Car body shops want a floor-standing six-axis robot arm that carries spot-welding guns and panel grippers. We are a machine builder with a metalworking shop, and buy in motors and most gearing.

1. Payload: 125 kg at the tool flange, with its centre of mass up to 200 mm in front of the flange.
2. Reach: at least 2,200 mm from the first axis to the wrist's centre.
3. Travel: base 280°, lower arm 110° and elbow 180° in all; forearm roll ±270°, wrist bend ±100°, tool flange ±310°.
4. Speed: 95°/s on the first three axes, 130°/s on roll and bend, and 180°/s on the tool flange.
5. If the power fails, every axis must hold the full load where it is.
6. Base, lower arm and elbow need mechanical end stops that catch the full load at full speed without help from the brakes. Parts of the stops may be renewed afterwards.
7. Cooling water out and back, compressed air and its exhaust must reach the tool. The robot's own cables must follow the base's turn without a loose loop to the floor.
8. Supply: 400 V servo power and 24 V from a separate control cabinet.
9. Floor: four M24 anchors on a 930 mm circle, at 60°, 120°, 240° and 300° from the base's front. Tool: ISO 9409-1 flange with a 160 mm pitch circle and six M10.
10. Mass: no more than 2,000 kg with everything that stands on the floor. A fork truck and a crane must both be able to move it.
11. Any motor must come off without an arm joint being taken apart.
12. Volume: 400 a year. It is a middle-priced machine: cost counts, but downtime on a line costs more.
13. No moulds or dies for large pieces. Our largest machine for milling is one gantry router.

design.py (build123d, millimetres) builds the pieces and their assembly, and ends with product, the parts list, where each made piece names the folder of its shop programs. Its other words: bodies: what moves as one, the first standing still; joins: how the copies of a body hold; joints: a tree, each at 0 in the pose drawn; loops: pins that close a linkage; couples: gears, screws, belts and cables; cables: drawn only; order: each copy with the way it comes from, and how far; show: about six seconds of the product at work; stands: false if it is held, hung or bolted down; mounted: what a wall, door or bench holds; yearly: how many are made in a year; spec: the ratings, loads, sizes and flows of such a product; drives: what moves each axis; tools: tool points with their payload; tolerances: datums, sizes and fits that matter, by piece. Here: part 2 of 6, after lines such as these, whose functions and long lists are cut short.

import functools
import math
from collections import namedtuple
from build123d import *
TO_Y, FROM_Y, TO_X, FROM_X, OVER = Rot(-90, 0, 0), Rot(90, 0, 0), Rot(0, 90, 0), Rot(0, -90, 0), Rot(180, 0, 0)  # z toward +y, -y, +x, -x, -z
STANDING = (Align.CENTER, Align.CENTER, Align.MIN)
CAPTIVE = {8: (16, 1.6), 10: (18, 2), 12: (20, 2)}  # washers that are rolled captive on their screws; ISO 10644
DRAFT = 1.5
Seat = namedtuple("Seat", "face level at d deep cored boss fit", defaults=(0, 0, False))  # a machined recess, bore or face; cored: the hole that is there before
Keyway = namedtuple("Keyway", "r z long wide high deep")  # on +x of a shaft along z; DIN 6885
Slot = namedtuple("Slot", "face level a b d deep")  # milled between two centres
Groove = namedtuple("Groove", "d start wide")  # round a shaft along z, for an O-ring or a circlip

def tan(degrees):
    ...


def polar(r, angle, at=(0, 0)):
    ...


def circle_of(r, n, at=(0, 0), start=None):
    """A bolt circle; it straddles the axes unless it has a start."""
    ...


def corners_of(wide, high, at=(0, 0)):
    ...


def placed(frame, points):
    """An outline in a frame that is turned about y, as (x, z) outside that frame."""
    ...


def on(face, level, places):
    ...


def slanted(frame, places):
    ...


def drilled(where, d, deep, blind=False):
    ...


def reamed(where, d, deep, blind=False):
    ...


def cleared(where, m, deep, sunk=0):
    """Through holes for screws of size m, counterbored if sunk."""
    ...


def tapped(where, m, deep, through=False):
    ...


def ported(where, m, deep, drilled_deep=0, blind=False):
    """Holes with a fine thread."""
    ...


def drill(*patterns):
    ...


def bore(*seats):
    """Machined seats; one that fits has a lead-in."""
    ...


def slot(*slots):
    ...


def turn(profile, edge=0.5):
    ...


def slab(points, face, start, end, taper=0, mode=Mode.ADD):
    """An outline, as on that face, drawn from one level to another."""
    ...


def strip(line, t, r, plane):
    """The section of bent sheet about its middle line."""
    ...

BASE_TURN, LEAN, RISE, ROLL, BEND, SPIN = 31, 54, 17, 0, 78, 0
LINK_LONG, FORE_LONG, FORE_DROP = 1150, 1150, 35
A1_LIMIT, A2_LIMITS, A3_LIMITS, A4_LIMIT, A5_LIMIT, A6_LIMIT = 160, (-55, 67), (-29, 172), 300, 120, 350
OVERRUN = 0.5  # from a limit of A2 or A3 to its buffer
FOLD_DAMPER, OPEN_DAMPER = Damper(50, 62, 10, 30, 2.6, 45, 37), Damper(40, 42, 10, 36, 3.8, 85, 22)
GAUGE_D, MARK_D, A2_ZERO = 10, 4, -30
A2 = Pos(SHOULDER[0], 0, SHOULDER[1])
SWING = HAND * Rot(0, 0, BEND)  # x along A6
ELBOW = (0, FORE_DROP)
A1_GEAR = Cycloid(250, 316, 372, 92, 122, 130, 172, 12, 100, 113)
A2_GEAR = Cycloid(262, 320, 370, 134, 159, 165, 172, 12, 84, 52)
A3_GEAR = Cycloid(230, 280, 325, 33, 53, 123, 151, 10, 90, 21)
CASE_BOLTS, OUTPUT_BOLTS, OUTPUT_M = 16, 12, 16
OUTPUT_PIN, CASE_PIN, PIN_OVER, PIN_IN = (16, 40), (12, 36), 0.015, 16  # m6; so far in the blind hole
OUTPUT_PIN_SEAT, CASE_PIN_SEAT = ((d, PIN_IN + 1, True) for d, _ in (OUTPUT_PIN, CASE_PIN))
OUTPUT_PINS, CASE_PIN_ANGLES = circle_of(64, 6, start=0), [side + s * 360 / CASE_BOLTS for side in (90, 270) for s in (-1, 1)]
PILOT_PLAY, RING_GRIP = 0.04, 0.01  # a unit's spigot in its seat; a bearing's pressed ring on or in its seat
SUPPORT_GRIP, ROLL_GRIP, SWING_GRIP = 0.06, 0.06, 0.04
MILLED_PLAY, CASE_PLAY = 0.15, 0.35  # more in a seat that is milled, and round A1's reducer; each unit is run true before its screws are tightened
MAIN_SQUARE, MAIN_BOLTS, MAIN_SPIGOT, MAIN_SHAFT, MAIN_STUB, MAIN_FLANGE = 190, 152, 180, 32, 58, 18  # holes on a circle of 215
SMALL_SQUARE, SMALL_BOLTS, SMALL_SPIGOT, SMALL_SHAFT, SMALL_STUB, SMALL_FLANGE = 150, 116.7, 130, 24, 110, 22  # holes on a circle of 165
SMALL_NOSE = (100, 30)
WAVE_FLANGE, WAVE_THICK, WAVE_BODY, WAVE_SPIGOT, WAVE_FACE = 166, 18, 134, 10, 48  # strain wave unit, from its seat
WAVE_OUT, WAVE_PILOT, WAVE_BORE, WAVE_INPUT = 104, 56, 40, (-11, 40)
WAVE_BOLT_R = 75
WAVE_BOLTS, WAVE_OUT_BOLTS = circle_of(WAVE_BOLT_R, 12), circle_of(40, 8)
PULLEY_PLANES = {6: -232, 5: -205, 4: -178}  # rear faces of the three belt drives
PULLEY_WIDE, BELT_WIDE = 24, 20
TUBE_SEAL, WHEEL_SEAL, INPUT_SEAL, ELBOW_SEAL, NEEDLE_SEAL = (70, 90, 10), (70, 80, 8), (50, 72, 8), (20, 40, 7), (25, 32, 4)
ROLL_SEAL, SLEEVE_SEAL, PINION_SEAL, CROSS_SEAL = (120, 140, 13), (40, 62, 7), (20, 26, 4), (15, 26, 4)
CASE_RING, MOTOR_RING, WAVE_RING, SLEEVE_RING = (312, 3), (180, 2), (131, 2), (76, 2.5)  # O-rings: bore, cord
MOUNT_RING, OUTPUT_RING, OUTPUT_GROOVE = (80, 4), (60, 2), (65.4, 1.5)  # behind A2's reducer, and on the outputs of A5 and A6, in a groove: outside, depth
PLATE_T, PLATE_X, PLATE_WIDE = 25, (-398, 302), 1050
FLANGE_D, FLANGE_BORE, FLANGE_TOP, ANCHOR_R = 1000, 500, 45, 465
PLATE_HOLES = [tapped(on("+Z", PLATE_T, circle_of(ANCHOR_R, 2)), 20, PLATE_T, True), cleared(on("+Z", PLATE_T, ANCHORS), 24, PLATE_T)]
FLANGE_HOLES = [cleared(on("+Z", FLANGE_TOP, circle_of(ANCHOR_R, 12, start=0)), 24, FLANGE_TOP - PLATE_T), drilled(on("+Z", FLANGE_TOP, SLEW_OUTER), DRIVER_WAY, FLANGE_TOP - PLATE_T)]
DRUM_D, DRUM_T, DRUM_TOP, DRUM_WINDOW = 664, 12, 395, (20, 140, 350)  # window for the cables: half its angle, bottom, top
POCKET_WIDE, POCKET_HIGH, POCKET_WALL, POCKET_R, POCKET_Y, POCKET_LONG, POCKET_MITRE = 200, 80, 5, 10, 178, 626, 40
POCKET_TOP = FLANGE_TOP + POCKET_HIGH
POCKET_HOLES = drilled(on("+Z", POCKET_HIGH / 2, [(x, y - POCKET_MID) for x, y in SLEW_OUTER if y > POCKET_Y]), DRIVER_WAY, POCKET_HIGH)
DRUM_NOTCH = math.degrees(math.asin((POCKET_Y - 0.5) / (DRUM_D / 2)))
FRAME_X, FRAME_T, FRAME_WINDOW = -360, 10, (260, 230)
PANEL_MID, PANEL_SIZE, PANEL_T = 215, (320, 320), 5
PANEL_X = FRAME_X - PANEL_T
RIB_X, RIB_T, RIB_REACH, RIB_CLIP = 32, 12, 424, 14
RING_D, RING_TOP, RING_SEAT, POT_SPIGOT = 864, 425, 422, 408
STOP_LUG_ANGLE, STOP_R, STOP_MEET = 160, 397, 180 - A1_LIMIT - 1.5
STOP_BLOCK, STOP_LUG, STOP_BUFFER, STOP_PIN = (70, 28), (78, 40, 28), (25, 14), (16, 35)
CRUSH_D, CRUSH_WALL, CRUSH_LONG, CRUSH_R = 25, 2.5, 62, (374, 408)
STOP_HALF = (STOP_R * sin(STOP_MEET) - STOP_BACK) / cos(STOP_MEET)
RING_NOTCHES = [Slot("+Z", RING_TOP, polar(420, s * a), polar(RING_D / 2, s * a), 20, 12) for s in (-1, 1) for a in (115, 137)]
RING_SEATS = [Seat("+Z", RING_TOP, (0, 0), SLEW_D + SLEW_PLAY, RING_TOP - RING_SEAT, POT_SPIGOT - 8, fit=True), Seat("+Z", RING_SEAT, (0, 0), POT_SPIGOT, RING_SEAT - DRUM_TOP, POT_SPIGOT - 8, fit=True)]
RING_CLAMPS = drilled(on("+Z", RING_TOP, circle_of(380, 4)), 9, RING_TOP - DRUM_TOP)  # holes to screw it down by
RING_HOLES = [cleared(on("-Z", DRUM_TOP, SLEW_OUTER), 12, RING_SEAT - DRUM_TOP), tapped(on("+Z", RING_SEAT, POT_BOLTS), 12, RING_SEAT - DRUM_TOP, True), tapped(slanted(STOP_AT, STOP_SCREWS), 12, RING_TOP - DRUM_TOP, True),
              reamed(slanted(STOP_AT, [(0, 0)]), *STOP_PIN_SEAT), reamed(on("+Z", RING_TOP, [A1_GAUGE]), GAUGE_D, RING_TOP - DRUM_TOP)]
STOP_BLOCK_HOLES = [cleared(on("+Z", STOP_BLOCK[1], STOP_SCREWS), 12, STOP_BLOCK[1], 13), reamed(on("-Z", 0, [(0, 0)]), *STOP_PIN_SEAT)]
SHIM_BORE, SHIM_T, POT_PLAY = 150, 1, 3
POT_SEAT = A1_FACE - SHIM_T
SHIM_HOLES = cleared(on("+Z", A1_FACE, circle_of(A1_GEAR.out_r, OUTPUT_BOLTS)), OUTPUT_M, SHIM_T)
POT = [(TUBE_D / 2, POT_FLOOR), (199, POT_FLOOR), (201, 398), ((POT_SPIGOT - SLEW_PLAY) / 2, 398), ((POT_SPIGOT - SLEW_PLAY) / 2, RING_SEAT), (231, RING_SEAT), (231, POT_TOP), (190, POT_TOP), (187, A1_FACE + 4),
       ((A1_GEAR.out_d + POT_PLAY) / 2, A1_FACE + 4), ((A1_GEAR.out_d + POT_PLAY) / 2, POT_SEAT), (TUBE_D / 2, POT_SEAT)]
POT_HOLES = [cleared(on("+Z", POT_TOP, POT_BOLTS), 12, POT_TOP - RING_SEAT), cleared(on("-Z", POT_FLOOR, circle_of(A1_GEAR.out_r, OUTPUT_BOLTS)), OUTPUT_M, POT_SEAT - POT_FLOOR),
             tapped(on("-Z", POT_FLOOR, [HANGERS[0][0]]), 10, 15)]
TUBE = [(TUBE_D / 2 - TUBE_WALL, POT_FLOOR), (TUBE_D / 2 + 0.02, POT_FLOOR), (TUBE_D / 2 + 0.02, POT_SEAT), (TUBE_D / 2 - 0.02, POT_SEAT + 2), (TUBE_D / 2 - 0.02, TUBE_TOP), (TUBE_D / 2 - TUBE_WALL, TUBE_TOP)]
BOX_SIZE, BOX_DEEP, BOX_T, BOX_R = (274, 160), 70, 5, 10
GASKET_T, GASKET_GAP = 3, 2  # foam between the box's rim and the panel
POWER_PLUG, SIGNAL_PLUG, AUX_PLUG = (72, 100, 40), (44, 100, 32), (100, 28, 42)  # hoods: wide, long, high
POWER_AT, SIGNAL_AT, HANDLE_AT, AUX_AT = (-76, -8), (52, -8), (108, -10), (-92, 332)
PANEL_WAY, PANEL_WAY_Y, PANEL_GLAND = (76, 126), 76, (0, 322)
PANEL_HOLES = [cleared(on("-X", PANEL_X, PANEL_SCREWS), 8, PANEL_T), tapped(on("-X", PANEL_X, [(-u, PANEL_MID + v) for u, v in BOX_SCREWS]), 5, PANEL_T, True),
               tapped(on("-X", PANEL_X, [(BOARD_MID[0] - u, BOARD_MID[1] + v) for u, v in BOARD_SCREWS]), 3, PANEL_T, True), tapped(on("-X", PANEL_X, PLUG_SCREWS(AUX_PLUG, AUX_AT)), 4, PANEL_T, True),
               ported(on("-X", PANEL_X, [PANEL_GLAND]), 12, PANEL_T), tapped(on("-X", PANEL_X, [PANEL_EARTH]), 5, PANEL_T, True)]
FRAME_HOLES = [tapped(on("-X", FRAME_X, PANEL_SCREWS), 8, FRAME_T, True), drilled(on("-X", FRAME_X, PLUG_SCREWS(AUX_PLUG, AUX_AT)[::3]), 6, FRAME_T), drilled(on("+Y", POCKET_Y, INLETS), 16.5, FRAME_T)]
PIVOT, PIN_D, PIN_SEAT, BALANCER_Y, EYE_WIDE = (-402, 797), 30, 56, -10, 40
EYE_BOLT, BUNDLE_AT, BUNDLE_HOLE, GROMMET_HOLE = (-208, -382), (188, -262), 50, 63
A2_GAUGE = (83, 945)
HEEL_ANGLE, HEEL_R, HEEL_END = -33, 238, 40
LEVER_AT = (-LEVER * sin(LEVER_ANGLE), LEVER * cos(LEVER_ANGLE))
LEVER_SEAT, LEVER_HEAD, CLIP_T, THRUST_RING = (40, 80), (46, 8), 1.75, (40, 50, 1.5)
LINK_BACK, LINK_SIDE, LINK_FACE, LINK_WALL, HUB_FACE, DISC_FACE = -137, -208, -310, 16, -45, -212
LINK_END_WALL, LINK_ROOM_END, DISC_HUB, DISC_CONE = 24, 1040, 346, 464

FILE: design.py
HUB_SLOPE, HUB_WALL, HUB_BOSS, LEVER_BOSS, LEVER_PILLAR, LEVER_CORE = (280, 600), 20, 284, 72, 84, 34
HEEL_OUTLINE = placed(Rot(0, -HEEL_ANGLE, 0) * Pos(HEEL_R, 0, 0), [(-42, 0, 6), (40, 0, 6), (40, 80, 12), (-42, 80, 12)])
STOP_CORE = (46, 36)  # in heel and horn: diameter, and the metal beyond it
ZERO_PAD, ZERO_PAD_END = corners_of(14, 24, (LINK_LONG + DISC_HUB / 2 + 1, 0)), -167  # carries the link arm's mark for A3
HUB_ROOM = [(500, -120, 12), (326, -120), (246, -135), (80, -133), (0, 0), (-132, 40), (-132, 170), (-180, 210, 6), (-168, 225, 8), (-60, 231), (246, 250), (500, 206, 12)]
CAP_HOLE, CAP_D = 90, 104
FACE_CAP, BACK_CAPS, FRONT_CAP, REAR_CAP, SOCKET_AT = (756, 31), [(780, 20)], 476, 500, (479, 22)
SOCKET_PLATE, SOCKET_SCREWS = (84, 112), corners_of(62, 90)
DIRECTION_PLATE = ((40, 166), (383, 52))
FOOT_GLAND, HEAD_GLAND = (-262, -2), (-256, 8)
LINK_EARTH = (720, 40)  # behind the face's cap
A2_FACE, A3_FACE, SUPPORT_BEARING = HUB_FACE - 4, -158, (200, 250, 24)
HUB_WEB, DISC_WEB, DISC_D, DISC_T, DISC_SCREWS = -75, -183, 330, 3, circle_of(157, 6, start=22)
# A sunk ring clamps the support bearing's outer ring, which stands proud of the ring's recess
CLAMP_RING, CLAMP_RING_T, CLAMP_NIP, CLAMP_SCREWS = (238, 276), 5, 0.2, circle_of(131, 12)
SUPPORT_FACE = LINK_BACK + CLAMP_RING_T
CLAMP_FLOOR, SUPPORT_FLOOR = SUPPORT_FACE + CLAMP_NIP, SUPPORT_FACE + SUPPORT_BEARING[2]
CLAMP_RING_HOLES = cleared(on("+Z", CLAMP_RING_T, CLAMP_SCREWS), 5, CLAMP_RING_T)._replace(cone=11.2)
CLAMP_SEAT = Seat("-Y", LINK_BACK, (0, 0), CLAMP_RING[1] + 1, CLAMP_FLOOR - LINK_BACK, 220)
SCREW_TRACK = Seat("+Y", LINK_BACK, (LINK_LONG, 0), A3_GEAR.flange_d + 9, 4, A3_GEAR.body_d + 8)  # milled clear of the A3 reducer's screws
LINK_SEATS = [Seat("-Y", CLAMP_FLOOR, (0, 0), SUPPORT_BEARING[1] - SUPPORT_GRIP, SUPPORT_FLOOR - CLAMP_FLOOR, 220, fit=True), Seat("-Y", SUPPORT_FLOOR, (0, 0), 236, HUB_WEB - SUPPORT_FLOOR, 60),
              Seat("-Y", DISC_WEB - 3, (LINK_LONG, 0), 220, 3, 60), Seat("+Y", HUB_FACE, (0, 0), A2_GEAR.out_d + MILLED_PLAY, HUB_FACE - A2_FACE, 60, fit=True),
              Seat("+Y", LINK_BACK, (LINK_LONG, 0), A3_GEAR.body_d + 8, 17, 60), Seat("+Y", LINK_BACK - 17, (LINK_LONG, 0), A3_GEAR.out_d + MILLED_PLAY, LINK_BACK - 17 - A3_FACE, 60, fit=True)]
LUG_FACE = BALANCER_Y - EYE_WIDE / 2 - 2
LEVER_SEATS = [Seat("+Y", LUG_FACE, LEVER_AT, *LEVER_SEAT, fit=True), Seat("-Y", LINK_BACK, LEVER_AT, LEVER_HEAD[0] + 2, LUG_FACE - LEVER_SEAT[1] - LINK_BACK)]
LINK_GAUGE = placed((A2 * Rot(0, A2_ZERO - 90, 0)).inverse(), [A2_GAUGE])
SHOULDER_BOLTS = cleared(on("-Y", HUB_WEB, circle_of(A2_GEAR.out_r, OUTPUT_BOLTS)), OUTPUT_M, A2_FACE - HUB_WEB)
ELBOW_BOLTS = cleared(on("-Y", DISC_WEB, circle_of(A3_GEAR.out_r, OUTPUT_BOLTS, (LINK_LONG, 0))), OUTPUT_M, A3_FACE - DISC_WEB)
LINK_HOLES = [SHOULDER_BOLTS, ELBOW_BOLTS, tapped(on("-Y", DISC_FACE, [(LINK_LONG + u, v) for u, v in DISC_SCREWS]), 6, 12),
              reamed(on("-Y", LINK_BACK, LINK_GAUGE), GAUGE_D, 12, True), drilled(on("+X", ZERO_PAD[1][0], [(LINK_BACK - 6, 0)]), MARK_D, 2, True),
              tapped(on("-Y", LINK_FACE, [(SOCKET_AT[0] + u, SOCKET_AT[1] + v) for u, v in SOCKET_SCREWS]), 8, LINK_WALL, True), drilled(on("-Y", LINK_FACE, [SOCKET_AT]), 40, LINK_WALL),
              drilled(on("-X", 240, [FOOT_GLAND]), BUNDLE_HOLE, 56), drilled(on("+X", 985, [HEAD_GLAND]), BUNDLE_HOLE, 85), tapped(on("-Y", LINK_BACK - LINK_WALL, [LINK_EARTH]), 5, LINK_WALL, True),
              tapped(on("-Y", CLAMP_FLOOR, CLAMP_SCREWS), 5, 14),
              *(reamed(on("-Y", web, [(x + u, v) for u, v in OUTPUT_PINS]), OUTPUT_PIN[0], face - web) for web, face, x in ((HUB_WEB, A2_FACE, 0), (DISC_WEB, A3_FACE, LINK_LONG)))]
LINK_CLAMPS = [drilled(on("-Y", LINK_BACK, [polar(146, a) for a in (150, 295)]), 9, HUB_FACE - LINK_BACK), drilled(on("-Y", DISC_FACE, circle_of(156, 2, (LINK_LONG, 0))), 9, LINK_BACK - DISC_FACE)]
LINK_GATE, GATE_PAD = (840, -176), (70, 28)  # where the gate was ground off
DISC_HOLES = [cleared(on("-Y", DISC_FACE - DISC_T, [(LINK_LONG + u, v) for u, v in DISC_SCREWS]), 6, DISC_T)]

# ---------------------------------------------------------------- forearm

FORE_REAR, FORE_END, FORE_SIDE, FORE_STOCK, FORE_BARREL, FORE_WALL, FORE_BLEND = -235, 708, 122, 3, 356, 14, 12
FORE_ROWS = [(-150, FORE_SIDE, 104, 196, 180, -136, -152), (150, FORE_SIDE, 60, 160, 122, -96, -130), (236, FORE_SIDE, 52, 148, 112, -84, -120), (306, 118, 50, 138, 88, -70, -114),
             (338, 94, 48, 134, 80, -64, -111), (650, 88, 42, 94, 48, -46, -94)]  # x, half width, half the flat; top, the side's top and bottom edges, bottom
FORE_COLLAR = [(0, 625), (90, 625), (100, 662), (110, 670), (110, FORE_END + FORE_STOCK), (0, FORE_END + FORE_STOCK)]
CASE_OUTLINE = [(0, -156), (40, -155, 20), (192, -44, 20), (192, 130, 20), (60, 198, 20), (0, 200), (-FORE_SIDE, 197, 10), (-FORE_SIDE, -153, 10)]
CASE_ROOM = [(30, -132, 20), (168, -32, 20), (168, 116, 20), (54, 174, 20), (-100, 174, 15), (-100, -132, 15)]
CASE_FLOOR, CASE_FRONT, PLATE_FACE, PLATE_EDGE = -152, -128, -266, 0.5
CAST_FLOOR, PULLEY_ROOM = CASE_FLOOR - FORE_STOCK, (50, 43)  # the floor is milled under the A4 belt: radii round the shaft and round the motor
FORE_CAP, BAND_SPIGOT, NECK_BOLTS = (480, 8), 140, circle_of(96, 12)
A3_FLANGE, MOTOR3_FACE = A3_FACE + A3_GEAR.flange_to, FORE_SIDE - 2
BELTS = {4: (119.9, 20, 28, 32), 5: (119.9, 115, 28, 32), 6: (75.6, 231, 26, 20)}  # centre distance, direction, teeth on the motor and on the shaft; HTD 8M
WRIST_MOTORS = {axis: polar(*BELTS[axis][:2]) for axis in BELTS}
SHAFT_ROOMS = [Seat("-X", CAST_FLOOR, WRIST_MOTORS[axis], 40, FORE_STOCK) for axis in (5, 6)]  # the floor is spot-faced under these two motors' shafts
PLATE_SCREWS = [(-111, 23), (-50, -144), (-50, 186), (36, -142), (118, -82), (180, 120), (100, 164), (30, 187)]
PLATE_DOWELS, DOWEL = [(-111, -100), (150, -59)], (10, 24)
SIDE_LUG, SIDE_LUG_END = corners_of(40, 28, (FORE_REAR - FORE_STOCK + 20, PLATE_SCREWS[0][1])), -FORE_SIDE - 9  # the boss of the middle screw
CASE_SIDE, CASE_COVER_T = CASE_OUTLINE[2][0], 2  # through a window in the far side the belts are guided on, and their tension is measured
CASE_WINDOW, CASE_COVER, CASE_SCREWS = corners_of(68, 104, (-191, 40)), corners_of(92, 142, (-186, 40)), corners_of(72, 124, (-186, 40))
CASE_COVER_HOLES = cleared(on("+Y", CASE_SIDE + CASE_COVER_T, CASE_SCREWS), 5, CASE_COVER_T)
FORE_CLAMPS = [drilled(on("+Y", FORE_SIDE, circle_of(118, 4, ELBOW, 0)), 9, 32), drilled(on("+X", CASE_FRONT, [(150, 0), (150, 90)]), 9, CASE_FRONT - CAST_FLOOR)]  # holes to screw it down by
TOWER_ANGLE, TOWER_R, TOWER_ROOT, BOX_BACK = 62.5, 236, 90, 66
TOWER_PLAN = [(-72, -FORE_SIDE, 4), (104, -FORE_SIDE, 4), (126, 0), (124, BOX_BACK, 4), (-73.5, BOX_BACK, 4), (-75, 0)]  # the elbow box's lower part, flush with its hood
TOWER_ROOM = corners_of(146, 124, (18, 162))
TOWER = Pos(0, 0, FORE_DROP) * Rot(0, 90 - TOWER_ANGLE, 0)
TOWER_TOP = TOWER * Pos(0, 0, TOWER_R) * Rot(DRAFT, 0, 0)  # the elbow box stands here
BOLT_RING, FORE_CORNERS = -75, [(CASE_FRONT, -126, 12), (-10, -112, 12), (-10, 160), (CASE_FRONT, 170, 12)]  # cored behind the reducer's screws
TOWER_SCREWS = [(-46, -104), (76, -104)]
MARKS = [Pos(0, -FORE_SIDE, FORE_DROP) * Rot(0, -angle, 0) * Pos(r, 0, 0) * FROM_Y for angle, r in ((20, 196), (219, 196))]  # zero marks of A3
MARK_SIZE, MARK_PINS = (30, 80, 12), [(0, -26), (0, 26)]
MARK_TICK, MARK_DOWEL = Slot("+Z", MARK_SIZE[2], (-MARK_SIZE[0] / 2, 0), (MARK_SIZE[0] / 2, 0), 2, 1), (6, 16)
MARK_HOLES = [cleared(on("+Z", MARK_SIZE[2], [(0, 0)]), 8, MARK_SIZE[2], 8.5), reamed(on("+Z", MARK_SIZE[2], MARK_PINS), MARK_DOWEL[0], MARK_SIZE[2])]
REAR_BEARING = (40, 62, 12)
FORE_SEATS = [Seat("-Y", -FORE_SIDE, ELBOW, A3_GEAR.flange_d + 5, A3_FLANGE + FORE_SIDE, 270), Seat("-Y", A3_FLANGE, ELBOW, A3_GEAR.body_d + MILLED_PLAY, 73, 270, fit=True),
              Seat("+Y", MOTOR3_FACE, ELBOW, MAIN_SPIGOT + MILLED_PLAY, 6, 170, fit=True),
              Seat("+X", FORE_END + FORE_STOCK, (0, 0), 226, FORE_STOCK, 130), Seat("+X", FORE_END, (0, 0), BAND_SPIGOT + MILLED_PLAY, 6, 130, fit=True),
              Seat("-X", CASE_FLOOR, (0, 0), REAR_BEARING[1], REAR_BEARING[2] + 1, 52, fit=True)]  # this bearing floats, as the warm forearm grows more than the shaft
MOTOR3_SEAT = [(*p, 10) for p in corners_of(MAIN_SQUARE + 6, MAIN_SQUARE + 6, ELBOW)]
FORE_HOLES = [tapped(on("-Y", A3_FLANGE, circle_of(A3_GEAR.bolt_r, CASE_BOLTS, ELBOW)), 10, 23)._replace(deep=26), tapped(on("+Y", MOTOR3_FACE, corners_of(MAIN_BOLTS, MAIN_BOLTS, ELBOW)), 12, 30, True),
              tapped(on("+X", FORE_END, NECK_BOLTS), 10, 24), tapped(on("-X", FORE_REAR, PLATE_SCREWS), 10, 23), tapped(slanted(TOWER_TOP, TOWER_SCREWS), 10, 20), *(tapped(slanted(mark, [(0, 0)]), 8, 15) for mark in MARKS),
              tapped(on("+Y", CASE_SIDE, CASE_SCREWS), 5, 12), reamed(on("-X", FORE_REAR, PLATE_DOWELS), DOWEL[0], DOWEL[1] / 2 + 1, True), *(reamed(slanted(mark, MARK_PINS[:1]), MARK_DOWEL[0], 9, True) for mark in MARKS),
              reamed(on("-Y", A3_FLANGE, [polar(A3_GEAR.bolt_r, a, ELBOW) for a in CASE_PIN_ANGLES]), *CASE_PIN_SEAT)]
HEX_BEARING = (20, 32, 7)
# A wrist motor is set inward while its pulley enters the belt, and then levered out; its M8 screws leave it 1.5 either way in the flange's holes of 11
BELT_SLACK, BELT_TAKE_UP = 3, 1.5
MOTOR_SLOTS = [Slot("-X", level, polar(span - BELT_SLACK, angle), polar(span, angle), d + 2 * BELT_TAKE_UP, deep)
               for span, angle, *_ in BELTS.values() for level, d, deep in ((PLATE_FACE, SMALL_SPIGOT, 5), (PLATE_FACE + 5, SMALL_NOSE[0], FORE_REAR - PLATE_FACE - 5))]
MOTOR_PLATE_SEATS = [Seat("+X", FORE_REAR, (0, 0), HEX_BEARING[1] - RING_GRIP, HEX_BEARING[2], fit=True), Seat("+X", FORE_REAR - HEX_BEARING[2], (0, 0), 26, 5)]
MOTOR_PLATE_HOLES = [cleared(on("-X", PLATE_FACE, PLATE_SCREWS), 10, FORE_REAR - PLATE_FACE, 11), *(tapped(on("-X", PLATE_FACE, corners_of(SMALL_BOLTS, SMALL_BOLTS, at)), 8, 21) for at in WRIST_MOTORS.values()),
                     reamed(on("+X", FORE_REAR, PLATE_DOWELS), DOWEL[0], DOWEL[1] / 2 + 2, True)]

# A3's stops. Folded, the forearm's belly meets a buffer on a horn behind the link arm, which folds over 4 degrees; the roll housing is then still clear
FOLDED, OPENED = (Pos(LINK_LONG, 0, 0) * Rot(0, 90 + LEAN - RISE - limit, 0) * Pos(0, 0, -FORE_DROP) for limit in (A3_LIMITS[0] - OVERRUN, A3_LIMITS[1] + OVERRUN))  # the forearm, seen from the link arm
HORN_X, HORN_SIZE = 570, (84, 94)
BELLY_SLOPE = math.degrees(math.atan2(FORE_ROWS[5][6] - FORE_ROWS[4][6], FORE_ROWS[5][0] - FORE_ROWS[4][0]))
HORN = FOLDED * Pos(FORE_ROWS[4][0], 0, FORE_ROWS[4][6]) * Rot(0, -BELLY_SLOPE, 0) * Pos(HORN_X - FORE_ROWS[4][0], 0, -FOLD_DAMPER.long)
HORN_OUTLINE = placed(HORN, [(*p, 12) for p in corners_of(*HORN_SIZE, (0, -LINK_BACK * tan(DRAFT) - HORN_SIZE[1] / 2))])
# Opened, a bracket on the tower meets a buffer on a tooth of the link arm's rear flank, which folds over 6 degrees; the elbow box is then still clear
TOOTH_R, TOOTH_Y, TOOTH_END, STRIKER_X = 210, -164, -188, (8, 70)
STRIKER = [(STRIKER_X[0], 184), (STRIKER_X[1], 184), (STRIKER_X[1], TOWER_R), (STRIKER_X[0], TOWER_R)]
TOOTH = OPENED * TOWER * Pos(STRIKER_X[0] - OPEN_DAMPER.long - (2 * TOOTH_Y - LINK_BACK) * tan(DRAFT), LINK_BACK, TOOTH_R)
TOOTH_OUTLINE = placed(TOOTH, [(0, -60), (0, 20, 4), (-36, 13, 24), (-90, -60)])
STOP_HOLES = [tapped(slanted(HORN * Rot(-DRAFT, 0, 0), [(0, 0)]), FOLD_DAMPER.m, 15), tapped(slanted(TOOTH * Rot(0, 0, -DRAFT) * TO_X, [(0, TOOTH_Y - LINK_BACK)]), OPEN_DAMPER.m, 15)]

HOOD_PLAN, HOOD_HIGH, HOOD_T, FLOOR_T = [(-71, BOX_BACK), (-71, -278), (73, -278), (134, BOX_BACK)], 105, 2, 5
FLOOR_PLAN, FLOOR_BACK = [(-75, -282, 4), (76, -282, 4), (137, BOX_BACK - 6), (137, BOX_BACK + 14), (-75, BOX_BACK + 14)], BOX_BACK + 3
HOOD_SCREWS, HOOD_INLET, HOOD_OUTLET = [(-60, -254), (64, -254), (116, 50), (-60, 50)], (0, -246), (0, 54)
FLOOR_EARTH = (-44, -160)
BOX_SLEEVE = 44
HOOD_AT = TOWER_TOP * Pos(0, 0, FLOOR_T + HOOD_HIGH)
HOOD_FRONT = Pos(0, HOOD_PLAN[1][1] - 2 * HOOD_T, -HOOD_HIGH / 2) * FROM_Y * Rot(0, 0, 90)
FLOOR_HOLES = [cleared(on("+Z", FLOOR_T, TOWER_SCREWS), 10, FLOOR_T), tapped(on("+Z", FLOOR_T, HOOD_SCREWS), 5, FLOOR_T, True), tapped(on("+Z", FLOOR_T, [FLOOR_EARTH]), 5, FLOOR_T, True)]
HOOD_HOLES = [cleared(on("+Z", 0, HOOD_SCREWS), 5, HOOD_T), cleared(slanted(HOOD_FRONT, SOCKET_SCREWS), 8, HOOD_T)]

# The hose post stands on a pad behind the forearm's collar
POST_X, POST_SEAT, POST_PAD, POST_FOOT_T, POST_D, POST_WALL, POST_LONG = 640, 112, (76, 92), 12, 40, 3, 260
POST_SCREWS = corners_of(52, 64)
POST_AT = Pos(POST_X, 0, POST_SEAT)
PAD_CUT = Slot("-Y", -POST_PAD[1] / 2 - 0.5, *((POST_X + s * (POST_PAD[0] / 2 + 4), POST_SEAT + 10) for s in (-1, 1)), 20, POST_PAD[1] + 1)
PAD_HOLES, POST_FOOT_HOLES = tapped(slanted(POST_AT, POST_SCREWS), 10, 21), cleared(on("+Z", POST_FOOT_T, POST_SCREWS), 10, POST_FOOT_T)
POST_HEAD, POST_HEAD_X, HEAD_YAW, HEAD_SCREWS = (60, 50, 35), 6, 30, corners_of(36, 28, (6, 0))
POST_TOP = POST_AT * Pos(0, 0, POST_FOOT_T + POST_LONG + POST_HEAD[2]) * Rot(0, 0, HEAD_YAW)  # x along the hoses
POST_HEAD_HOLES = tapped(on("+Z", 0, HEAD_SCREWS), 8, 14)
# On it an angle with two gussets is the bulkhead: the conduit's head is screwed to its back, and four unions pass the hoses on to the tool
ANGLE_T, ANGLE_WIDE, ANGLE_X, HOSE_AXIS, BULKHEAD_LEAN, GUSSET, GUSSET_T = 5, 106, (-24, 66), 62, 10, 34, 4
BULKHEAD_AT = Pos(ANGLE_X[1], 0, ANGLE_T) * Rot(0, BULKHEAD_LEAN, 0) * Pos(0, 0, HOSE_AXIS) * TO_X  # on the bulkhead's back
UNION_PLACES, HEAD_BOLTS = corners_of(34, 34), circle_of(45, 4, start=0)
ANGLE_HOLES = [cleared(on("+Z", ANGLE_T, HEAD_SCREWS), 8, ANGLE_T), *(cleared(slanted(BULKHEAD_AT * Pos(0, 0, ANGLE_T), places), m, ANGLE_T) for places, m in ((UNION_PLACES, 16), (HEAD_BOLTS, 5)))]

# ---------------------------------------------------------------- wrist

BAND_LONG, BAND_D, BAND_WALL, NECK_SPIGOT = 79, 216, 22, 170

BAND = [(WAVE_BODY / 2, -5), (BAND_SPIGOT / 2 - 0.03, -5), (BAND_SPIGOT / 2 - 0.03, 0), (BAND_D / 2, 0), (BAND_D / 2, BAND_LONG), (NECK_SPIGOT / 2, BAND_LONG), (NECK_SPIGOT / 2, BAND_WALL), (WAVE_BODY / 2, BAND_WALL)]
BAND_HOLES = [cleared(on("+Z", BAND_LONG, NECK_BOLTS), 10, BAND_LONG), tapped(on("+Z", BAND_WALL, WAVE_BOLTS), 8, BAND_WALL, True)]
NECK_FROM, NECK_LONG, NECK_FLANGE, NECK_RIBS, NECK_RIB = FORE_END + BAND_LONG, 148, 20, 12, 13
ROLL_BEARING, ROLL_SEAT, MIDDLE_BEARING = (110, 140, 16), 113, (25, 42, 9)
NECK_CAST = [(0, -8), (87.5, -8), (88, -3.5), (110.6, -3), (110, NECK_FLANGE + 1.5), (86, NECK_FLANGE + 1.5), (82, NECK_LONG + 3), (0, NECK_LONG + 3)]
NECK_RIB_LINE = [(80, NECK_FLANGE - 1), (104, NECK_FLANGE - 1), (97, 128), (91, 138), (80, 140)]
NECK_TURNED = [(NECK_SPIGOT / 2 - 0.03, -5), (NECK_SPIGOT / 2 - 0.03, 0), (107.5, 0), (107.5, NECK_LONG), ((ROLL_BEARING[1] - ROLL_GRIP) / 2, NECK_LONG), ((ROLL_BEARING[1] - ROLL_GRIP) / 2, ROLL_SEAT), (65, ROLL_SEAT), (65, 30), (72, 20), (72, -5)]
NECK_HOLES = [cleared(on("+Z", NECK_FLANGE + 1.5, NECK_BOLTS), 10, NECK_FLANGE + 1.5, 1.5)._replace(sink_d=19), tapped(on("-X", -101, [(0, 70)]), 6, 10)._replace(deep=37, blind=False),  # screws, grease nipple
              drilled(on("-X", -82.5, [(0, NECK_LONG - 4)]), MARK_D, 2, True)]
ROLL_FROM, HAND_FACE, HAND_BOLTS = FORE_END + BAND_WALL + WAVE_FACE, -197, [polar(66, side + a) for side in (0, 180) for a in (-42, -14, 14, 42)]
ROLL_LONG, ROLL_FLANGE, SLEEVE_FLANGE = FORE_LONG + HAND_FACE - ROLL_FROM, 16, (104, 6)
# Two hardened pins carry the torque between the roll shaft's flange and the wrist housing. Both pieces are reamed in one jig; the pins are pressed into the flange, and the wrist is plugged on them
HAND_PINS, HAND_PIN = [(0, -66), (0, 66)], (10, 30)
ROLL_STEP = NECK_FROM + ROLL_SEAT - ROLL_FROM
# The reducer locates the roll shaft: the neck's bearing slides on it, 1 off its shoulder. The shaft's foot holds the middle shaft's front bearing.
MIDDLE_SEAT = ((MIDDLE_BEARING[1] - RING_GRIP) / 2, MIDDLE_BEARING[2] - 5)
ROLL_SHAFT = [(MIDDLE_SEAT[0], -5), (WAVE_PILOT / 2 - 0.02, -5), (WAVE_PILOT / 2 - 0.02, 0), (54.5, 0), (54.5, ROLL_STEP - 3), (54.985, ROLL_STEP - 1), (54.985, ROLL_STEP + 17), (59.98, ROLL_STEP + 17), (59.98, ROLL_LONG - ROLL_FLANGE), (87, ROLL_LONG - ROLL_FLANGE),
              (87, ROLL_LONG), (SLEEVE_FLANGE[0] / 2, ROLL_LONG), (SLEEVE_FLANGE[0] / 2, ROLL_LONG - SLEEVE_FLANGE[1]), (49.5, ROLL_LONG - SLEEVE_FLANGE[1]), (49, 17), (48.6, 17), (48.6, 14), (19, 14), (19, MIDDLE_SEAT[1]), MIDDLE_SEAT]
ROLL_HOLES = [cleared(on("-Z", 0, WAVE_OUT_BOLTS), 10, 14), tapped(on("+Z", ROLL_LONG, [(-z, y) for y, z in HAND_BOLTS]), 8, ROLL_FLANGE, True),
              drilled(on("-X", -87, [(0, ROLL_LONG - ROLL_FLANGE / 2)]), MARK_D, 2, True), reamed(on("+Z", ROLL_LONG, [(-z, y) for y, z in HAND_PINS]), HAND_PIN[0], ROLL_FLANGE)]
SLEEVE_D, SLEEVE_SEATS, SLEEVE_R = 80, (-105, -59), (REAR_BEARING[1] - RING_GRIP) / 2
SLEEVE = [(32, HAND_FACE - SLEEVE_FLANGE[1]), (SLEEVE_FLANGE[0] / 2 - 0.02, HAND_FACE - SLEEVE_FLANGE[1]), (SLEEVE_FLANGE[0] / 2 - 0.02, HAND_FACE), (SLEEVE_D / 2 - 0.02, HAND_FACE), (SLEEVE_D / 2 - 0.02, -140), (37.5, -134), (37.5, -47),
          (SLEEVE_R, -47), (SLEEVE_R, SLEEVE_SEATS[1]), (28, SLEEVE_SEATS[1]), (28, SLEEVE_SEATS[0] + 12), (SLEEVE_R, SLEEVE_SEATS[0] + 12), (SLEEVE_R, SLEEVE_SEATS[0] - 9), (32, SLEEVE_SEATS[0] - 11)]
SLEEVE_GROOVE = Groove(SLEEVE_RING[0], -152, 3.15)
NEEDLE, OUTER_SEAT = (25, 29, 17), 20.005  # a seal keeps the needles' cage and their grease in the outer shaft, whose seat is 40 k5
OUTER_X, MIDDLE_X, INNER_X, INNER_AF = (PULLEY_PLANES[4], FORE_END + BAND_WALL + 36), (PULLEY_PLANES[5], FORE_LONG - 106), (-244, FORE_LONG - 26), 12
NEEDLE_X = OUTER_X[0] + NEEDLE_SEAL[2]
OUTER_SHOULDERS = (CASE_FLOOR + REAR_BEARING[2], FORE_END + BAND_WALL + WAVE_INPUT[0])
OUTER_SHAFT = [(NEEDLE_SEAL[1] / 2, OUTER_X[0]), (OUTER_SEAT, OUTER_X[0]), (OUTER_SEAT, OUTER_SHOULDERS[0]), (22.5, OUTER_SHOULDERS[0]), (22.5, OUTER_SHOULDERS[1]), (20.01, OUTER_SHOULDERS[1]), (20.01, OUTER_X[1]), (13.5, OUTER_X[1]),
               (13.5, NEEDLE_X + NEEDLE[2]), (NEEDLE[1] / 2 + 0.01, NEEDLE_X + NEEDLE[2]), (NEEDLE[1] / 2 + 0.01, NEEDLE_X), (NEEDLE_SEAL[1] / 2, NEEDLE_X)]
OUTER_KEYS = [Keyway(20, x, 20, 10, 6, 3) for x in (OUTER_X[0] + 15, OUTER_X[1] - 22)]
MIDDLE_WALL, MIDDLE_R, MIDDLE_STEP = 4, 12.48, MIDDLE_X[0] + PULLEY_WIDE
MIDDLE_GROUND = [(12.01, MIDDLE_X[0]), (12.01, MIDDLE_STEP), (MIDDLE_R, MIDDLE_STEP + 2), (MIDDLE_R, MIDDLE_X[1] - 3), (12.01, MIDDLE_X[1])]
BUSH_D, BUSH_LONG, BUSHES_ON_SHAFT = 16.85, 16, 3  # soaked in oil; they run in the drawn bore of 17
# Four tubes on the hexagon keep the bushes in their places, between the A6 pulley and the A6 pinion
BUSH_SPACER_D, BUSH_SPACER_WALL, BUSH_SPACER_LONG, BUSH_PLAY = 16, 1, 314, 0.25
BUSH_SPACER_X = [PULLEY_PLANES[6] + PULLEY_WIDE + BUSH_PLAY + k * (BUSH_SPACER_LONG + BUSH_LONG + 2 * BUSH_PLAY) for k in range(BUSHES_ON_SHAFT + 1)]
BUSH_X = [x - BUSH_LONG - BUSH_PLAY for x in BUSH_SPACER_X[1:]]
BUSH = [(INNER_AF / 2, 0), (BUSH_D / 2, 0), (BUSH_D / 2, BUSH_LONG), (INNER_AF / 2, BUSH_LONG)]
BUSH_AF = INNER_AF + 0.05
MIDDLE_KEYS = [Keyway(12, MIDDLE_X[0] + 12, 18, 6, 4, 2.2), Keyway(MIDDLE_R, MIDDLE_X[1] - 19, 28, 6, 4, 2.2)]

HAND_BOTTOM, HAND_TOP, A5_SEAT, HAND_FLOOR, JOURNAL_END, CROSS_SEAT = -58, 60, 52, -46, -84, -50
SWING_BEARING, CROSS_BEARING = (60, 85, 13), (15, 32, 9)
# The reducer alone locates the swing along A5: the bearing opposite slides on a hardened ring that is pressed on the journal, 3 off the shoulder
JOURNAL_RING, JOURNAL_PLAY = (55, SWING_BEARING[0], 25), 0.04
JOURNAL_TOP = JOURNAL_END + JOURNAL_RING[2]
A5_CLOCK, NECK_ROOM = 15, SLEEVE_D + 2
A5_BOLTS = [polar(WAVE_BOLT_R, a) for a in range(0, 360, 2 * A5_CLOCK) if a != 180]  # none over the neck, where it would break into the grease
HAND_R = 84
HAND_BODY = [(0, JOURNAL_END - 3), (36, JOURNAL_END - 3), (38, HAND_BOTTOM - 3), (HAND_R, HAND_BOTTOM - 3, 14), (HAND_R, 22, 20), (118, 54, 4), (118, HAND_TOP + 3), (0, HAND_TOP + 3)]
HAND_NECK = [(0, HAND_FACE - 3), (HAND_R, HAND_FACE - 3), (HAND_R, -144, 3), (56, -131, 12), (56, -40), (0, -40)]
HAND_ROOM, PLUG_ANGLE, SPOT_FACE = 116, -100, (20, 2)  # a plug's seat: diameter, depth
OIL_PLUG = Rot(0, 0, PLUG_ANGLE) * Pos(HAND_R + 1, 0, 0) * TO_X
HAND_SEATS = [Seat("+Z", HAND_TOP + 7, (0, 0), 244, 7, HAND_ROOM), Seat("+Z", HAND_TOP, (0, 0), WAVE_FLANGE + 4, HAND_TOP - A5_SEAT, HAND_ROOM), Seat("+Z", A5_SEAT, (0, 0), WAVE_BODY + MILLED_PLAY, WAVE_SPIGOT + 2, HAND_ROOM, fit=True),
              Seat("-Z", JOURNAL_END - 5, (0, 0), 84, 5), Seat("-Z", JOURNAL_END, (0, 0), 190, JOURNAL_RING[2], boss=JOURNAL_RING[0] + 0.02, fit=True), Seat("-Z", JOURNAL_TOP, (0, 0), 190, HAND_BOTTOM - JOURNAL_TOP, boss=62),
              Seat("-Z", JOURNAL_END, (0, 0), CROSS_BEARING[1] - RING_GRIP, CROSS_SEAT - JOURNAL_END, fit=True), Seat("-Z", CROSS_SEAT, (0, 0), CROSS_SEAL[1], HAND_FLOOR - CROSS_SEAT),
              Seat("-X", HAND_FACE - 6, (0, 0), 2 * HAND_R + 8, 6, 72), Seat("-X", HAND_FACE, (0, 0), SLEEVE_D, 62, 72, fit=True)]
HAND_FLANGE, HAND_POCKET, RING_LEAD = 12, (35, 24), (3, 18)  # the lead-in for the sleeve's O-ring: length, angle
HAND_SCREWS = cleared(on("-X", HAND_FACE, HAND_BOLTS), 8, HAND_FLANGE)
HAND_POCKETS = [(math.copysign(abs(y) - CAPTIVE[8][0] / 2 - 0.5, y), [(*p, 5) for p in corners_of(*HAND_POCKET, (HAND_FACE + HAND_FLANGE + HAND_POCKET[0] / 2, z))]) for y, z in HAND_BOLTS]  # floor, outline
# Two shells close the neck over the screws' pockets, flush with the roll shaft's flange
COLLAR_T, COLLAR_LONG, COLLAR_GAP, COLLAR_SCREW_ANGLE = 3, 49, 0.5, 68
COLLAR = TO_X * Pos(0, 0, HAND_FACE + 0.5) * Rot(0, 0, COLLAR_GAP)
COLLAR_SCREWS = [Rot(0, 0, 90 - COLLAR_GAP + s * COLLAR_SCREW_ANGLE) * Pos(HAND_R + COLLAR_T, 0, COLLAR_LONG / 2) * TO_X for s in (-1, 1)]
COLLAR_HOLES = [cleared(slanted(at, [(0, 0)]), 4, COLLAR_T + 1)._replace(cone=9) for at in COLLAR_SCREWS]
COLLAR_THREADS = [tapped(slanted(COLLAR * Rot(0, 0, a) * at * Pos(0, 0, -COLLAR_T), [(0, 0)]), 4, 11) for a in (0, 180) for at in COLLAR_SCREWS]
KEEPER_D, KEEPER_BORE, KEEPER_T, KEEPER_SCREWS = 58, 28, 3, [(0, -23), (0, 23)]  # holds a cross shaft's bearings against the mitre gear's thrust
KEEPER_HOLES = cleared(on("+Z", KEEPER_T, KEEPER_SCREWS), 4, KEEPER_T)._replace(cone=9)
A5_GAUGE = (-100, 0)
HAND_HOLES = [tapped(on("+Z", A5_SEAT, A5_BOLTS), 8, 19)._replace(deep=22), HAND_SCREWS, ported(slanted(OIL_PLUG, [(0, 0)]), 12, 13, 40), tapped(on("-Z", JOURNAL_END, KEEPER_SCREWS), 4, 11), reamed(on("+Z", HAND_TOP, [A5_GAUGE]), GAUGE_D, 8, True),
              reamed(on("-X", HAND_FACE, HAND_PINS), HAND_PIN[0], HAND_PIN[1] / 2 + 1, True)]
CHEEK_TOP, CHEEK_BOTTOM, CHEEK_R, CHEEK_END, CROSS_X, A6_SEAT, SWING_PAD = -62, -122, 84, 56, 135, 188, 63
SWING_SIDE = [(-90, CHEEK_BOTTOM - 5), (A6_SEAT + 3, CHEEK_BOTTOM - 5), (A6_SEAT + 3, SWING_PAD + 4), (126, SWING_PAD + 4), (124, 38), (98, 26), (98, CHEEK_TOP), (-90, CHEEK_TOP)]
SWING_WAIST, SWING_BARREL, SWING_ROOM = 46, (162, 176), (108, 33, 22)  # room for the last mitre pair: its rear, half width, top
CHEEK_SCREWS = [polar(CHEEK_R - 8, a) for a in (90, 150, 210, 270)] + [(90, 63), (90, -63), (180, 47), (180, -47)]
# Two hardened pins carry A5's torque from the cap into the housing. Their holes are reamed through both once the cap is screwed fast, and they are driven in with retaining compound
CAP_SCREWS, CAP_PINS, CAP_PIN, ARM_TOP = [(146, -14), (146, 14)], [(143, -32), (143, 32)], (10, 45), 94
BELT_ROOF, IDLER_AT, IDLER_D, IDLER_HIGH, IDLER_THROW = JOURNAL_END - 2.5, (CROSS_X / 2, -33.5), 40, 32, 3
SWING_SEATS = [Seat("+Z", CHEEK_TOP, (0, 0), SWING_BEARING[1] - SWING_GRIP, SWING_BEARING[2], 72, fit=True), Seat("+Z", CHEEK_TOP - SWING_BEARING[2], (0, 0), 78, CHEEK_TOP - SWING_BEARING[2] - JOURNAL_END, 72),
               Seat("-Z", JOURNAL_END, (CROSS_X, 0), CROSS_BEARING[1] - RING_GRIP, CROSS_SEAT - JOURNAL_END, fit=True), Seat("-Z", CROSS_SEAT, (CROSS_X, 0), CROSS_SEAL[1], HAND_FLOOR - CROSS_SEAT),
               Seat("+X", A6_SEAT, (0, 0), WAVE_BODY + MILLED_PLAY, WAVE_SPIGOT + 2, fit=True),
               Seat("-Z", BELT_ROOF, (IDLER_AT[0] + IDLER_THROW, IDLER_AT[1]), IDLER_D + 4, JOURNAL_END - BELT_ROOF)]
BELT_TRACK = Slot("-Z", BELT_ROOF, (0, 0), (CROSS_X, 0), 70, JOURNAL_END - BELT_ROOF)  # the roof is milled over belt and pulleys
CHEEK_PAD, CHEEK_PAD_FACE, CHEEK_ROUND = corners_of(34, 46, (8, CHEEK_BOTTOM + 18)), 92, 15
PLUG_SEAT = Seat("+Y", SWING_WAIST, (CROSS_X, 0), *SPOT_FACE)
SWING_HOLES = [tapped(on("+X", A6_SEAT, WAVE_BOLTS), 8, 19)._replace(deep=22), tapped(on("+Z", SWING_PAD, CAP_SCREWS), 12, 25)._replace(deep=29), reamed(on("+Z", SWING_PAD, CAP_PINS), CAP_PIN[0], PIN_IN + 1, True), tapped(on("-Z", CHEEK_BOTTOM, CHEEK_SCREWS), 6, 14),
               tapped(on("-Z", JOURNAL_END, [(CROSS_X + u, v) for u, v in KEEPER_SCREWS]), 4, 11), tapped(on("-Z", JOURNAL_END, [SWING_SEATS[5].at]), 6, 14),
               ported(on("+Y", SWING_WAIST - PLUG_SEAT.deep, [PLUG_SEAT.at]), 12, SWING_WAIST - PLUG_SEAT.deep - SWING_ROOM[1]), drilled(on("-X", -CHEEK_R, [(0, CHEEK_BOTTOM + 10)]), 6, 17),  # grease plug, the belt's vent
               drilled(on("+Z", SWING_BARREL[1] / 2, [(A6_SEAT - 8, 0)]), MARK_D, 2, True)]
COVER_T, COVER_ROUND = 10, 8
COVER_HOLES = [cleared(on("-Z", CHEEK_BOTTOM - COVER_T, CHEEK_SCREWS), 6, COVER_T, 6)]
A5_FACE, CAP_TOP, CAP_ARM = A5_SEAT + WAVE_FACE, 124, [(100, -44), (160, -42, 8), (160, 42, 8), (100, 44)]
CAP_R, CAP_FLAT = 128, 72
CAP_BODY = [(0, SWING_PAD - 3), (CAP_R + 0.5, SWING_PAD - 3), (CAP_R - 1.5, 114, 26), (CAP_FLAT, CAP_TOP + 3, 60), (0, CAP_TOP + 3)]
CAP_ROOM = [(0, SWING_PAD - 3), (115, SWING_PAD - 3), (113, 96, 14), (84, 102, 5), (79, A5_FACE - 8, 3), (0, A5_FACE - 8)]
CAP_SEATS = [Seat("-Z", A5_FACE - 8, (0, 0), WAVE_BODY + 6, 3), Seat("-Z", A5_FACE - 5, (0, 0), WAVE_BODY + 6, 5, boss=WAVE_PILOT - MILLED_PLAY, fit=True), Seat("+Z", CAP_TOP + 3, (0, 0), 2 * CAP_FLAT + 40, 3)]
CAP_GROOVE = Seat("-Z", A5_FACE, (0, 0), *OUTPUT_GROOVE, boss=OUTPUT_RING[0])
CAP_SCALLOPS = [Seat("+Z", 114, polar(CAP_R + 1, a), 14, 32) for a in (90, 180, 270)]
CAP_BOLTS, ARM_BOLTS = cleared(on("+Z", CAP_TOP, WAVE_OUT_BOLTS), 10, CAP_TOP - A5_FACE, 12)._replace(sink_d=19), cleared(on("+Z", ARM_TOP, CAP_SCREWS), 12, ARM_TOP - SWING_PAD, 5)._replace(sink_d=22)
CAP_HOLES = [CAP_BOLTS, ARM_BOLTS, reamed(on("+Z", ARM_TOP, CAP_PINS), CAP_PIN[0], ARM_TOP - SWING_PAD), tapped(on("+Z", CAP_TOP, [(0, 0)]), 6, 10)._replace(deep=CAP_TOP - A5_FACE + 5, blind=False),
             reamed(on("+Z", 122, [A5_GAUGE]), GAUGE_D, 26)]
CROSS_PULLEY, CROSS_TEETH, CHEEK_BELT = (-117, -88), 38, 25  # HTD 5M; it bears 450 N, and pulls 175 at A6's rated torque and 370 at its peak
CROSS_WIDE = CROSS_PULLEY[1] - CROSS_PULLEY[0]
CROSS_SHAFT = [(0, CROSS_PULLEY[0]), (7.505, CROSS_PULLEY[0]), (7.505, JOURNAL_END + 9), (9.5, JOURNAL_END + 9), (9.5, CROSS_SEAT - 9), (7.505, CROSS_SEAT - 9), (7.505, -42), (6.005, -42), (6.005, -16), (0, -16)]
CROSS_KEYS = [Keyway(7.5, -103, 22, 5, 5, 3), Keyway(6, -30, 16, 4, 4, 2.5)]
INPUT_HUB = [(0, -37), (6.005, -37), (6.005, WAVE_INPUT[0]), (20.01, WAVE_INPUT[0]), (20.01, 25), (0, 25)]
HUB_KEYS = [Keyway(20, 8, 20, 10, 6, 3), Keyway(6, -24, 16, 4, 4, 2.5)]
TOOL_FACE, TOOL_D, TOOL_PILOT, TOOL_BOLTS, TOOL_DOWEL = 26, 200, 100, circle_of(80, 6), (80, 0)  # ISO 9409-1, pitch circle 160, six M10
TOOL_FLOOR = TOOL_FACE - 8  # the screws' heads lie below it, so that a tool's spigot has the whole recess
# The A6 gears' grease reaches the flange along the wave generator's keyway: a cap closes the flange's bore, and an O-ring its joint
END_CAP, END_CAP_Z, TOOL_GROOVE = (40, 7), 9, Seat("-Z", 0, (0, 0), *OUTPUT_GROOVE, boss=OUTPUT_RING[0])
TOOL_FLANGE = [(END_CAP[0] / 2, -5), (WAVE_PILOT / 2 - 0.02, -5), (WAVE_PILOT / 2 - 0.02, 0), (WAVE_OUT / 2, 0), (WAVE_OUT / 2, 6), (TOOL_D / 2, 8), (TOOL_D / 2, TOOL_FACE), (TOOL_PILOT / 2, TOOL_FACE), (TOOL_PILOT / 2, TOOL_FLOOR), (END_CAP[0] / 2, TOOL_FLOOR)]
TOOL_HOLES = [cleared(on("+Z", TOOL_FLOOR, WAVE_OUT_BOLTS), 10, TOOL_FLOOR, 10.5), tapped(on("+Z", TOOL_FACE, TOOL_BOLTS), 10, 20, True), reamed(on("+Z", TOOL_FACE, [TOOL_DOWEL]), 10, 20),
              drilled(on("-X", -TOOL_D / 2, [(0, 14)]), MARK_D, 2, True)]
TOOL = SWING * Pos(A6_SEAT + WAVE_FACE, 0, 0) * TO_X * Rot(0, 0, SPIN)
ADAPTER_T, ADAPTER_EDGE = 25, 1.5
ADAPTER = [(-100, 60, 10), (-100, -60, 10), (-4, -160, 12), (18, -196, 6), (80, -236, 6), (204, -172, 6), (210, -100, 10), (206, -46, 6), (172, -26, 12), (136, 44, 10), (60, 100, 10), (-60, 100, 10)]
# Two blocks on the plate's back turn the water and the air toward the tool, whose own fittings are screwed into them through the plate
HOSE_BLOCK, HOSE_BLOCK_PORTS, HOSE_BLOCK_SCREWS = (50, 84, 35), (-21, 21), [(-15, -35), (-15, 35), (14, 0)]
HOSE_BLOCKS = [Pos(*at, TOOL_FACE) * OVER * Rot(0, 0, turned) for at, turned in (((54, -150), 142), ((140, -120), 68))]
HOSE_BLOCK_HOLES = [ported(on("+X", HOSE_BLOCK[0] / 2, [(y, HOSE_BLOCK[2] / 2) for y in HOSE_BLOCK_PORTS]), 16, 12, 28, True), ported(on("-Z", 0, [(4, y) for y in HOSE_BLOCK_PORTS]), 12, 9, 16, True),
                    cleared(on("+Z", HOSE_BLOCK[2], HOSE_BLOCK_SCREWS), 8, HOSE_BLOCK[2])]
under_blocks = lambda places: [tuple((block * Pos(*at)).position)[:2] for block in HOSE_BLOCKS for at in places]
GUN_SCREWS, ADAPTER_FACE = [(-36, -104), (104, -200), (188, -100), (126, 10)], TOOL_FACE + ADAPTER_T
ADAPTER_HOLES = [cleared(on("+Z", ADAPTER_FACE, TOOL_BOLTS), 10, ADAPTER_T, 11), reamed(on("+Z", ADAPTER_FACE, [TOOL_DOWEL]), 10, ADAPTER_T), drilled(on("+Z", ADAPTER_FACE, under_blocks([tuple(p)[:2] for p in HOSE_BLOCK_HOLES[1].points])), 22, ADAPTER_T),
                 tapped(on("+Z", ADAPTER_FACE, GUN_SCREWS), 12, ADAPTER_T, True), tapped(on("-Z", TOOL_FACE, under_blocks(HOSE_BLOCK_SCREWS)), 8, ADAPTER_T, True)]

# ---------------------------------------------------------------- made pieces: base


def make_floor_plate():
    with BuildPart() as plate:
        slab(corners_of(PLATE_X[1] - PLATE_X[0], PLATE_WIDE, (sum(PLATE_X) / 2, 0)), "Z", 0, PLATE_T)
        drill(*PLATE_HOLES)
    return plate.part


def make_base_flange():
    with BuildPart() as flange:
        with BuildSketch(Plane.XY.offset(PLATE_T)):
            Circle(FLANGE_D / 2)
            Circle(FLANGE_BORE / 2, mode=Mode.SUBTRACT)
        extrude(amount=FLANGE_TOP - PLATE_T)
        drill(*FLANGE_HOLES)
    return flange.part


def make_drum():
    """Notched over the fork pockets, with a window behind the panel."""
    wedge = lambda a, b: [(0, 0), *(polar(DRUM_D, a + (b - a) * k / 4) for k in range(5))]
    with BuildPart() as drum:
        with BuildSketch(Plane.XY.offset(FLANGE_TOP)):
            Circle(DRUM_D / 2)
            Circle(DRUM_D / 2 - DRUM_T, mode=Mode.SUBTRACT)
        extrude(amount=DRUM_TOP - FLANGE_TOP)
        for side in (0, 180):
            slab(wedge(side + DRUM_NOTCH, side + 180 - DRUM_NOTCH), "Z", FLANGE_TOP, POCKET_TOP, mode=Mode.SUBTRACT)
        slab(wedge(180 - DRUM_WINDOW[0], 180 + DRUM_WINDOW[0]), "Z", *DRUM_WINDOW[1:], mode=Mode.SUBTRACT)
    return drum.part


def make_fork_pocket():
    long, short = (POCKET_LONG / 2 + s * POCKET_WIDE / 2 * tan(POCKET_MITRE) for s in (1, -1))
    with BuildPart() as pocket:
        with BuildSketch(Plane.YZ):
            RectangleRounded(POCKET_WIDE, POCKET_HIGH, POCKET_R)
            RectangleRounded(POCKET_WIDE - 2 * POCKET_WALL, POCKET_HIGH - 2 * POCKET_WALL, POCKET_R - POCKET_WALL, mode=Mode.SUBTRACT)
        extrude(amount=long, both=True)
        slab([(-long, -POCKET_WIDE / 2), (long, -POCKET_WIDE / 2), (short, POCKET_WIDE / 2), (-short, POCKET_WIDE / 2)], "Z", -POCKET_HIGH, POCKET_HIGH, mode=Mode.INTERSECT)
        drill(POCKET_HOLES)
    return pocket.part


def make_panel_frame():
    y, x = POCKET_Y - FRAME_T / 2, FRAME_X + FRAME_T / 2
    toe = -math.sqrt((DRUM_D / 2) ** 2 - (POCKET_Y - FRAME_T) ** 2)
    with BuildPart() as frame:
        extrude(strip([(toe, -y), (x, -y), (x, y), (toe, y)], FRAME_T, FRAME_T * 1.2, Plane.XY.offset(FLANGE_TOP)), DRUM_TOP - FLANGE_TOP, dir=(0, 0, 1))
        slab([(*p, 15) for p in corners_of(*FRAME_WINDOW, (0, PANEL_MID + 15))], "X", FRAME_X, FRAME_X + FRAME_T, mode=Mode.SUBTRACT)
        drill(*FRAME_HOLES)
    return frame.part


def make_base_rib():
    """Stands round the fork pocket, its corner at the pocket's foot clipped for the welds."""
    drum, side = math.sqrt((DRUM_D / 2) ** 2 - (RIB_X - RIB_T / 2) ** 2), POCKET_Y + POCKET_WIDE
    with BuildPart() as rib:
        slab([(side + RIB_CLIP, FLANGE_TOP), (RIB_REACH, FLANGE_TOP), (RIB_REACH, DRUM_TOP), (drum, DRUM_TOP), (drum, POCKET_TOP), (side, POCKET_TOP), (side, FLANGE_TOP + RIB_CLIP)], "X", -RIB_T / 2, RIB_T / 2)
    return rib.part


def make_top_plate():
    with BuildPart() as plate:
        with BuildSketch(Plane.XY.offset(DRUM_TOP)):
            Circle(RING_D / 2)
            Circle(RING_SEATS[0].cored / 2, mode=Mode.SUBTRACT)
        extrude(amount=RING_TOP - DRUM_TOP)
        bore(*RING_SEATS)
        slot(*RING_NOTCHES)
        drill(RING_CLAMPS, *RING_HOLES)
    return plate.part


def make_reducer_pot():
    with BuildPart() as pot:
        turn(POT, 1)
        drill(*POT_HOLES)
    return pot.part


def make_cable_tube():
    with BuildPart() as tube:
        turn(TUBE, 1)
    return tube.part


def make_fitting_shim():
    with BuildPart() as shim:
        with BuildSketch(Plane.XY.offset(POT_SEAT)):
            Circle(A1_GEAR.out_d / 2)
            Circle(SHIM_BORE / 2, mode=Mode.SUBTRACT)
        extrude(amount=SHIM_T)
        drill(SHIM_HOLES)
    return shim.part


def make_stop_block():
    """Its ends are mitred, so that the tubes stand square to the lug."""
    wide, high = STOP_BLOCK
    short, long = (STOP_HALF + s * wide / 2 * tan(STOP_MEET) for s in (-1, 1))
    with BuildPart() as block:
        slab([(-short, -wide / 2), (short, -wide / 2), (long, wide / 2), (-long, wide / 2)], "Z", 0, high)
        drill(*STOP_BLOCK_HOLES)
    return block.part


def make_crush_tube():
    with BuildPart() as tube:
        Cylinder(CRUSH_D / 2, CRUSH_LONG, align=STANDING)
        Hole(CRUSH_D / 2 - CRUSH_WALL)
    return tube.part


def insert_window(size):
    """The cut-out under a rectangular connector."""
    return (size[0] - 24, size[1] - 14) if size[1] > size[0] else (size[0] - 14, size[1] - 10)


def make_panel():
    with BuildPart() as panel:
        slab([(*p, 6) for p in corners_of(*PANEL_SIZE, (0, PANEL_MID))], "X", PANEL_X, FRAME_X)
        slab([(*p, 12) for p in corners_of(*PANEL_WAY, (PANEL_WAY_Y, PANEL_MID))], "X", PANEL_X, FRAME_X, mode=Mode.SUBTRACT)
        slab(corners_of(*insert_window(AUX_PLUG), AUX_AT), "X", PANEL_X, FRAME_X, mode=Mode.SUBTRACT)
        drill(*PANEL_HOLES)
    return panel.part


BOX_WINDOWS = [[(*p, 3) for p in corners_of(*insert_window(size), at)] for size, at in ((POWER_PLUG, POWER_AT), (SIGNAL_PLUG, SIGNAL_AT))]
BOX_RIM, BOX_STOCK, BOX_EDGE = GASKET_GAP - BOX_DEEP, 3, 2


def box_plan(inset=0):
    return [(*p, BOX_R - inset) for p in corners_of(BOX_SIZE[0] - 2 * inset, BOX_SIZE[1] - 2 * inset)]


def box_block(inset=0):
    """The casting's outside, or with an inset its room."""
    with BuildPart() as block:
        slab(box_plan(inset), "Z", BOX_RIM - BOX_STOCK, -inset, DRAFT)
        fillet(block.faces().sort_by(Axis.Z)[-1].edges(), BOX_EDGE)
    return block.part
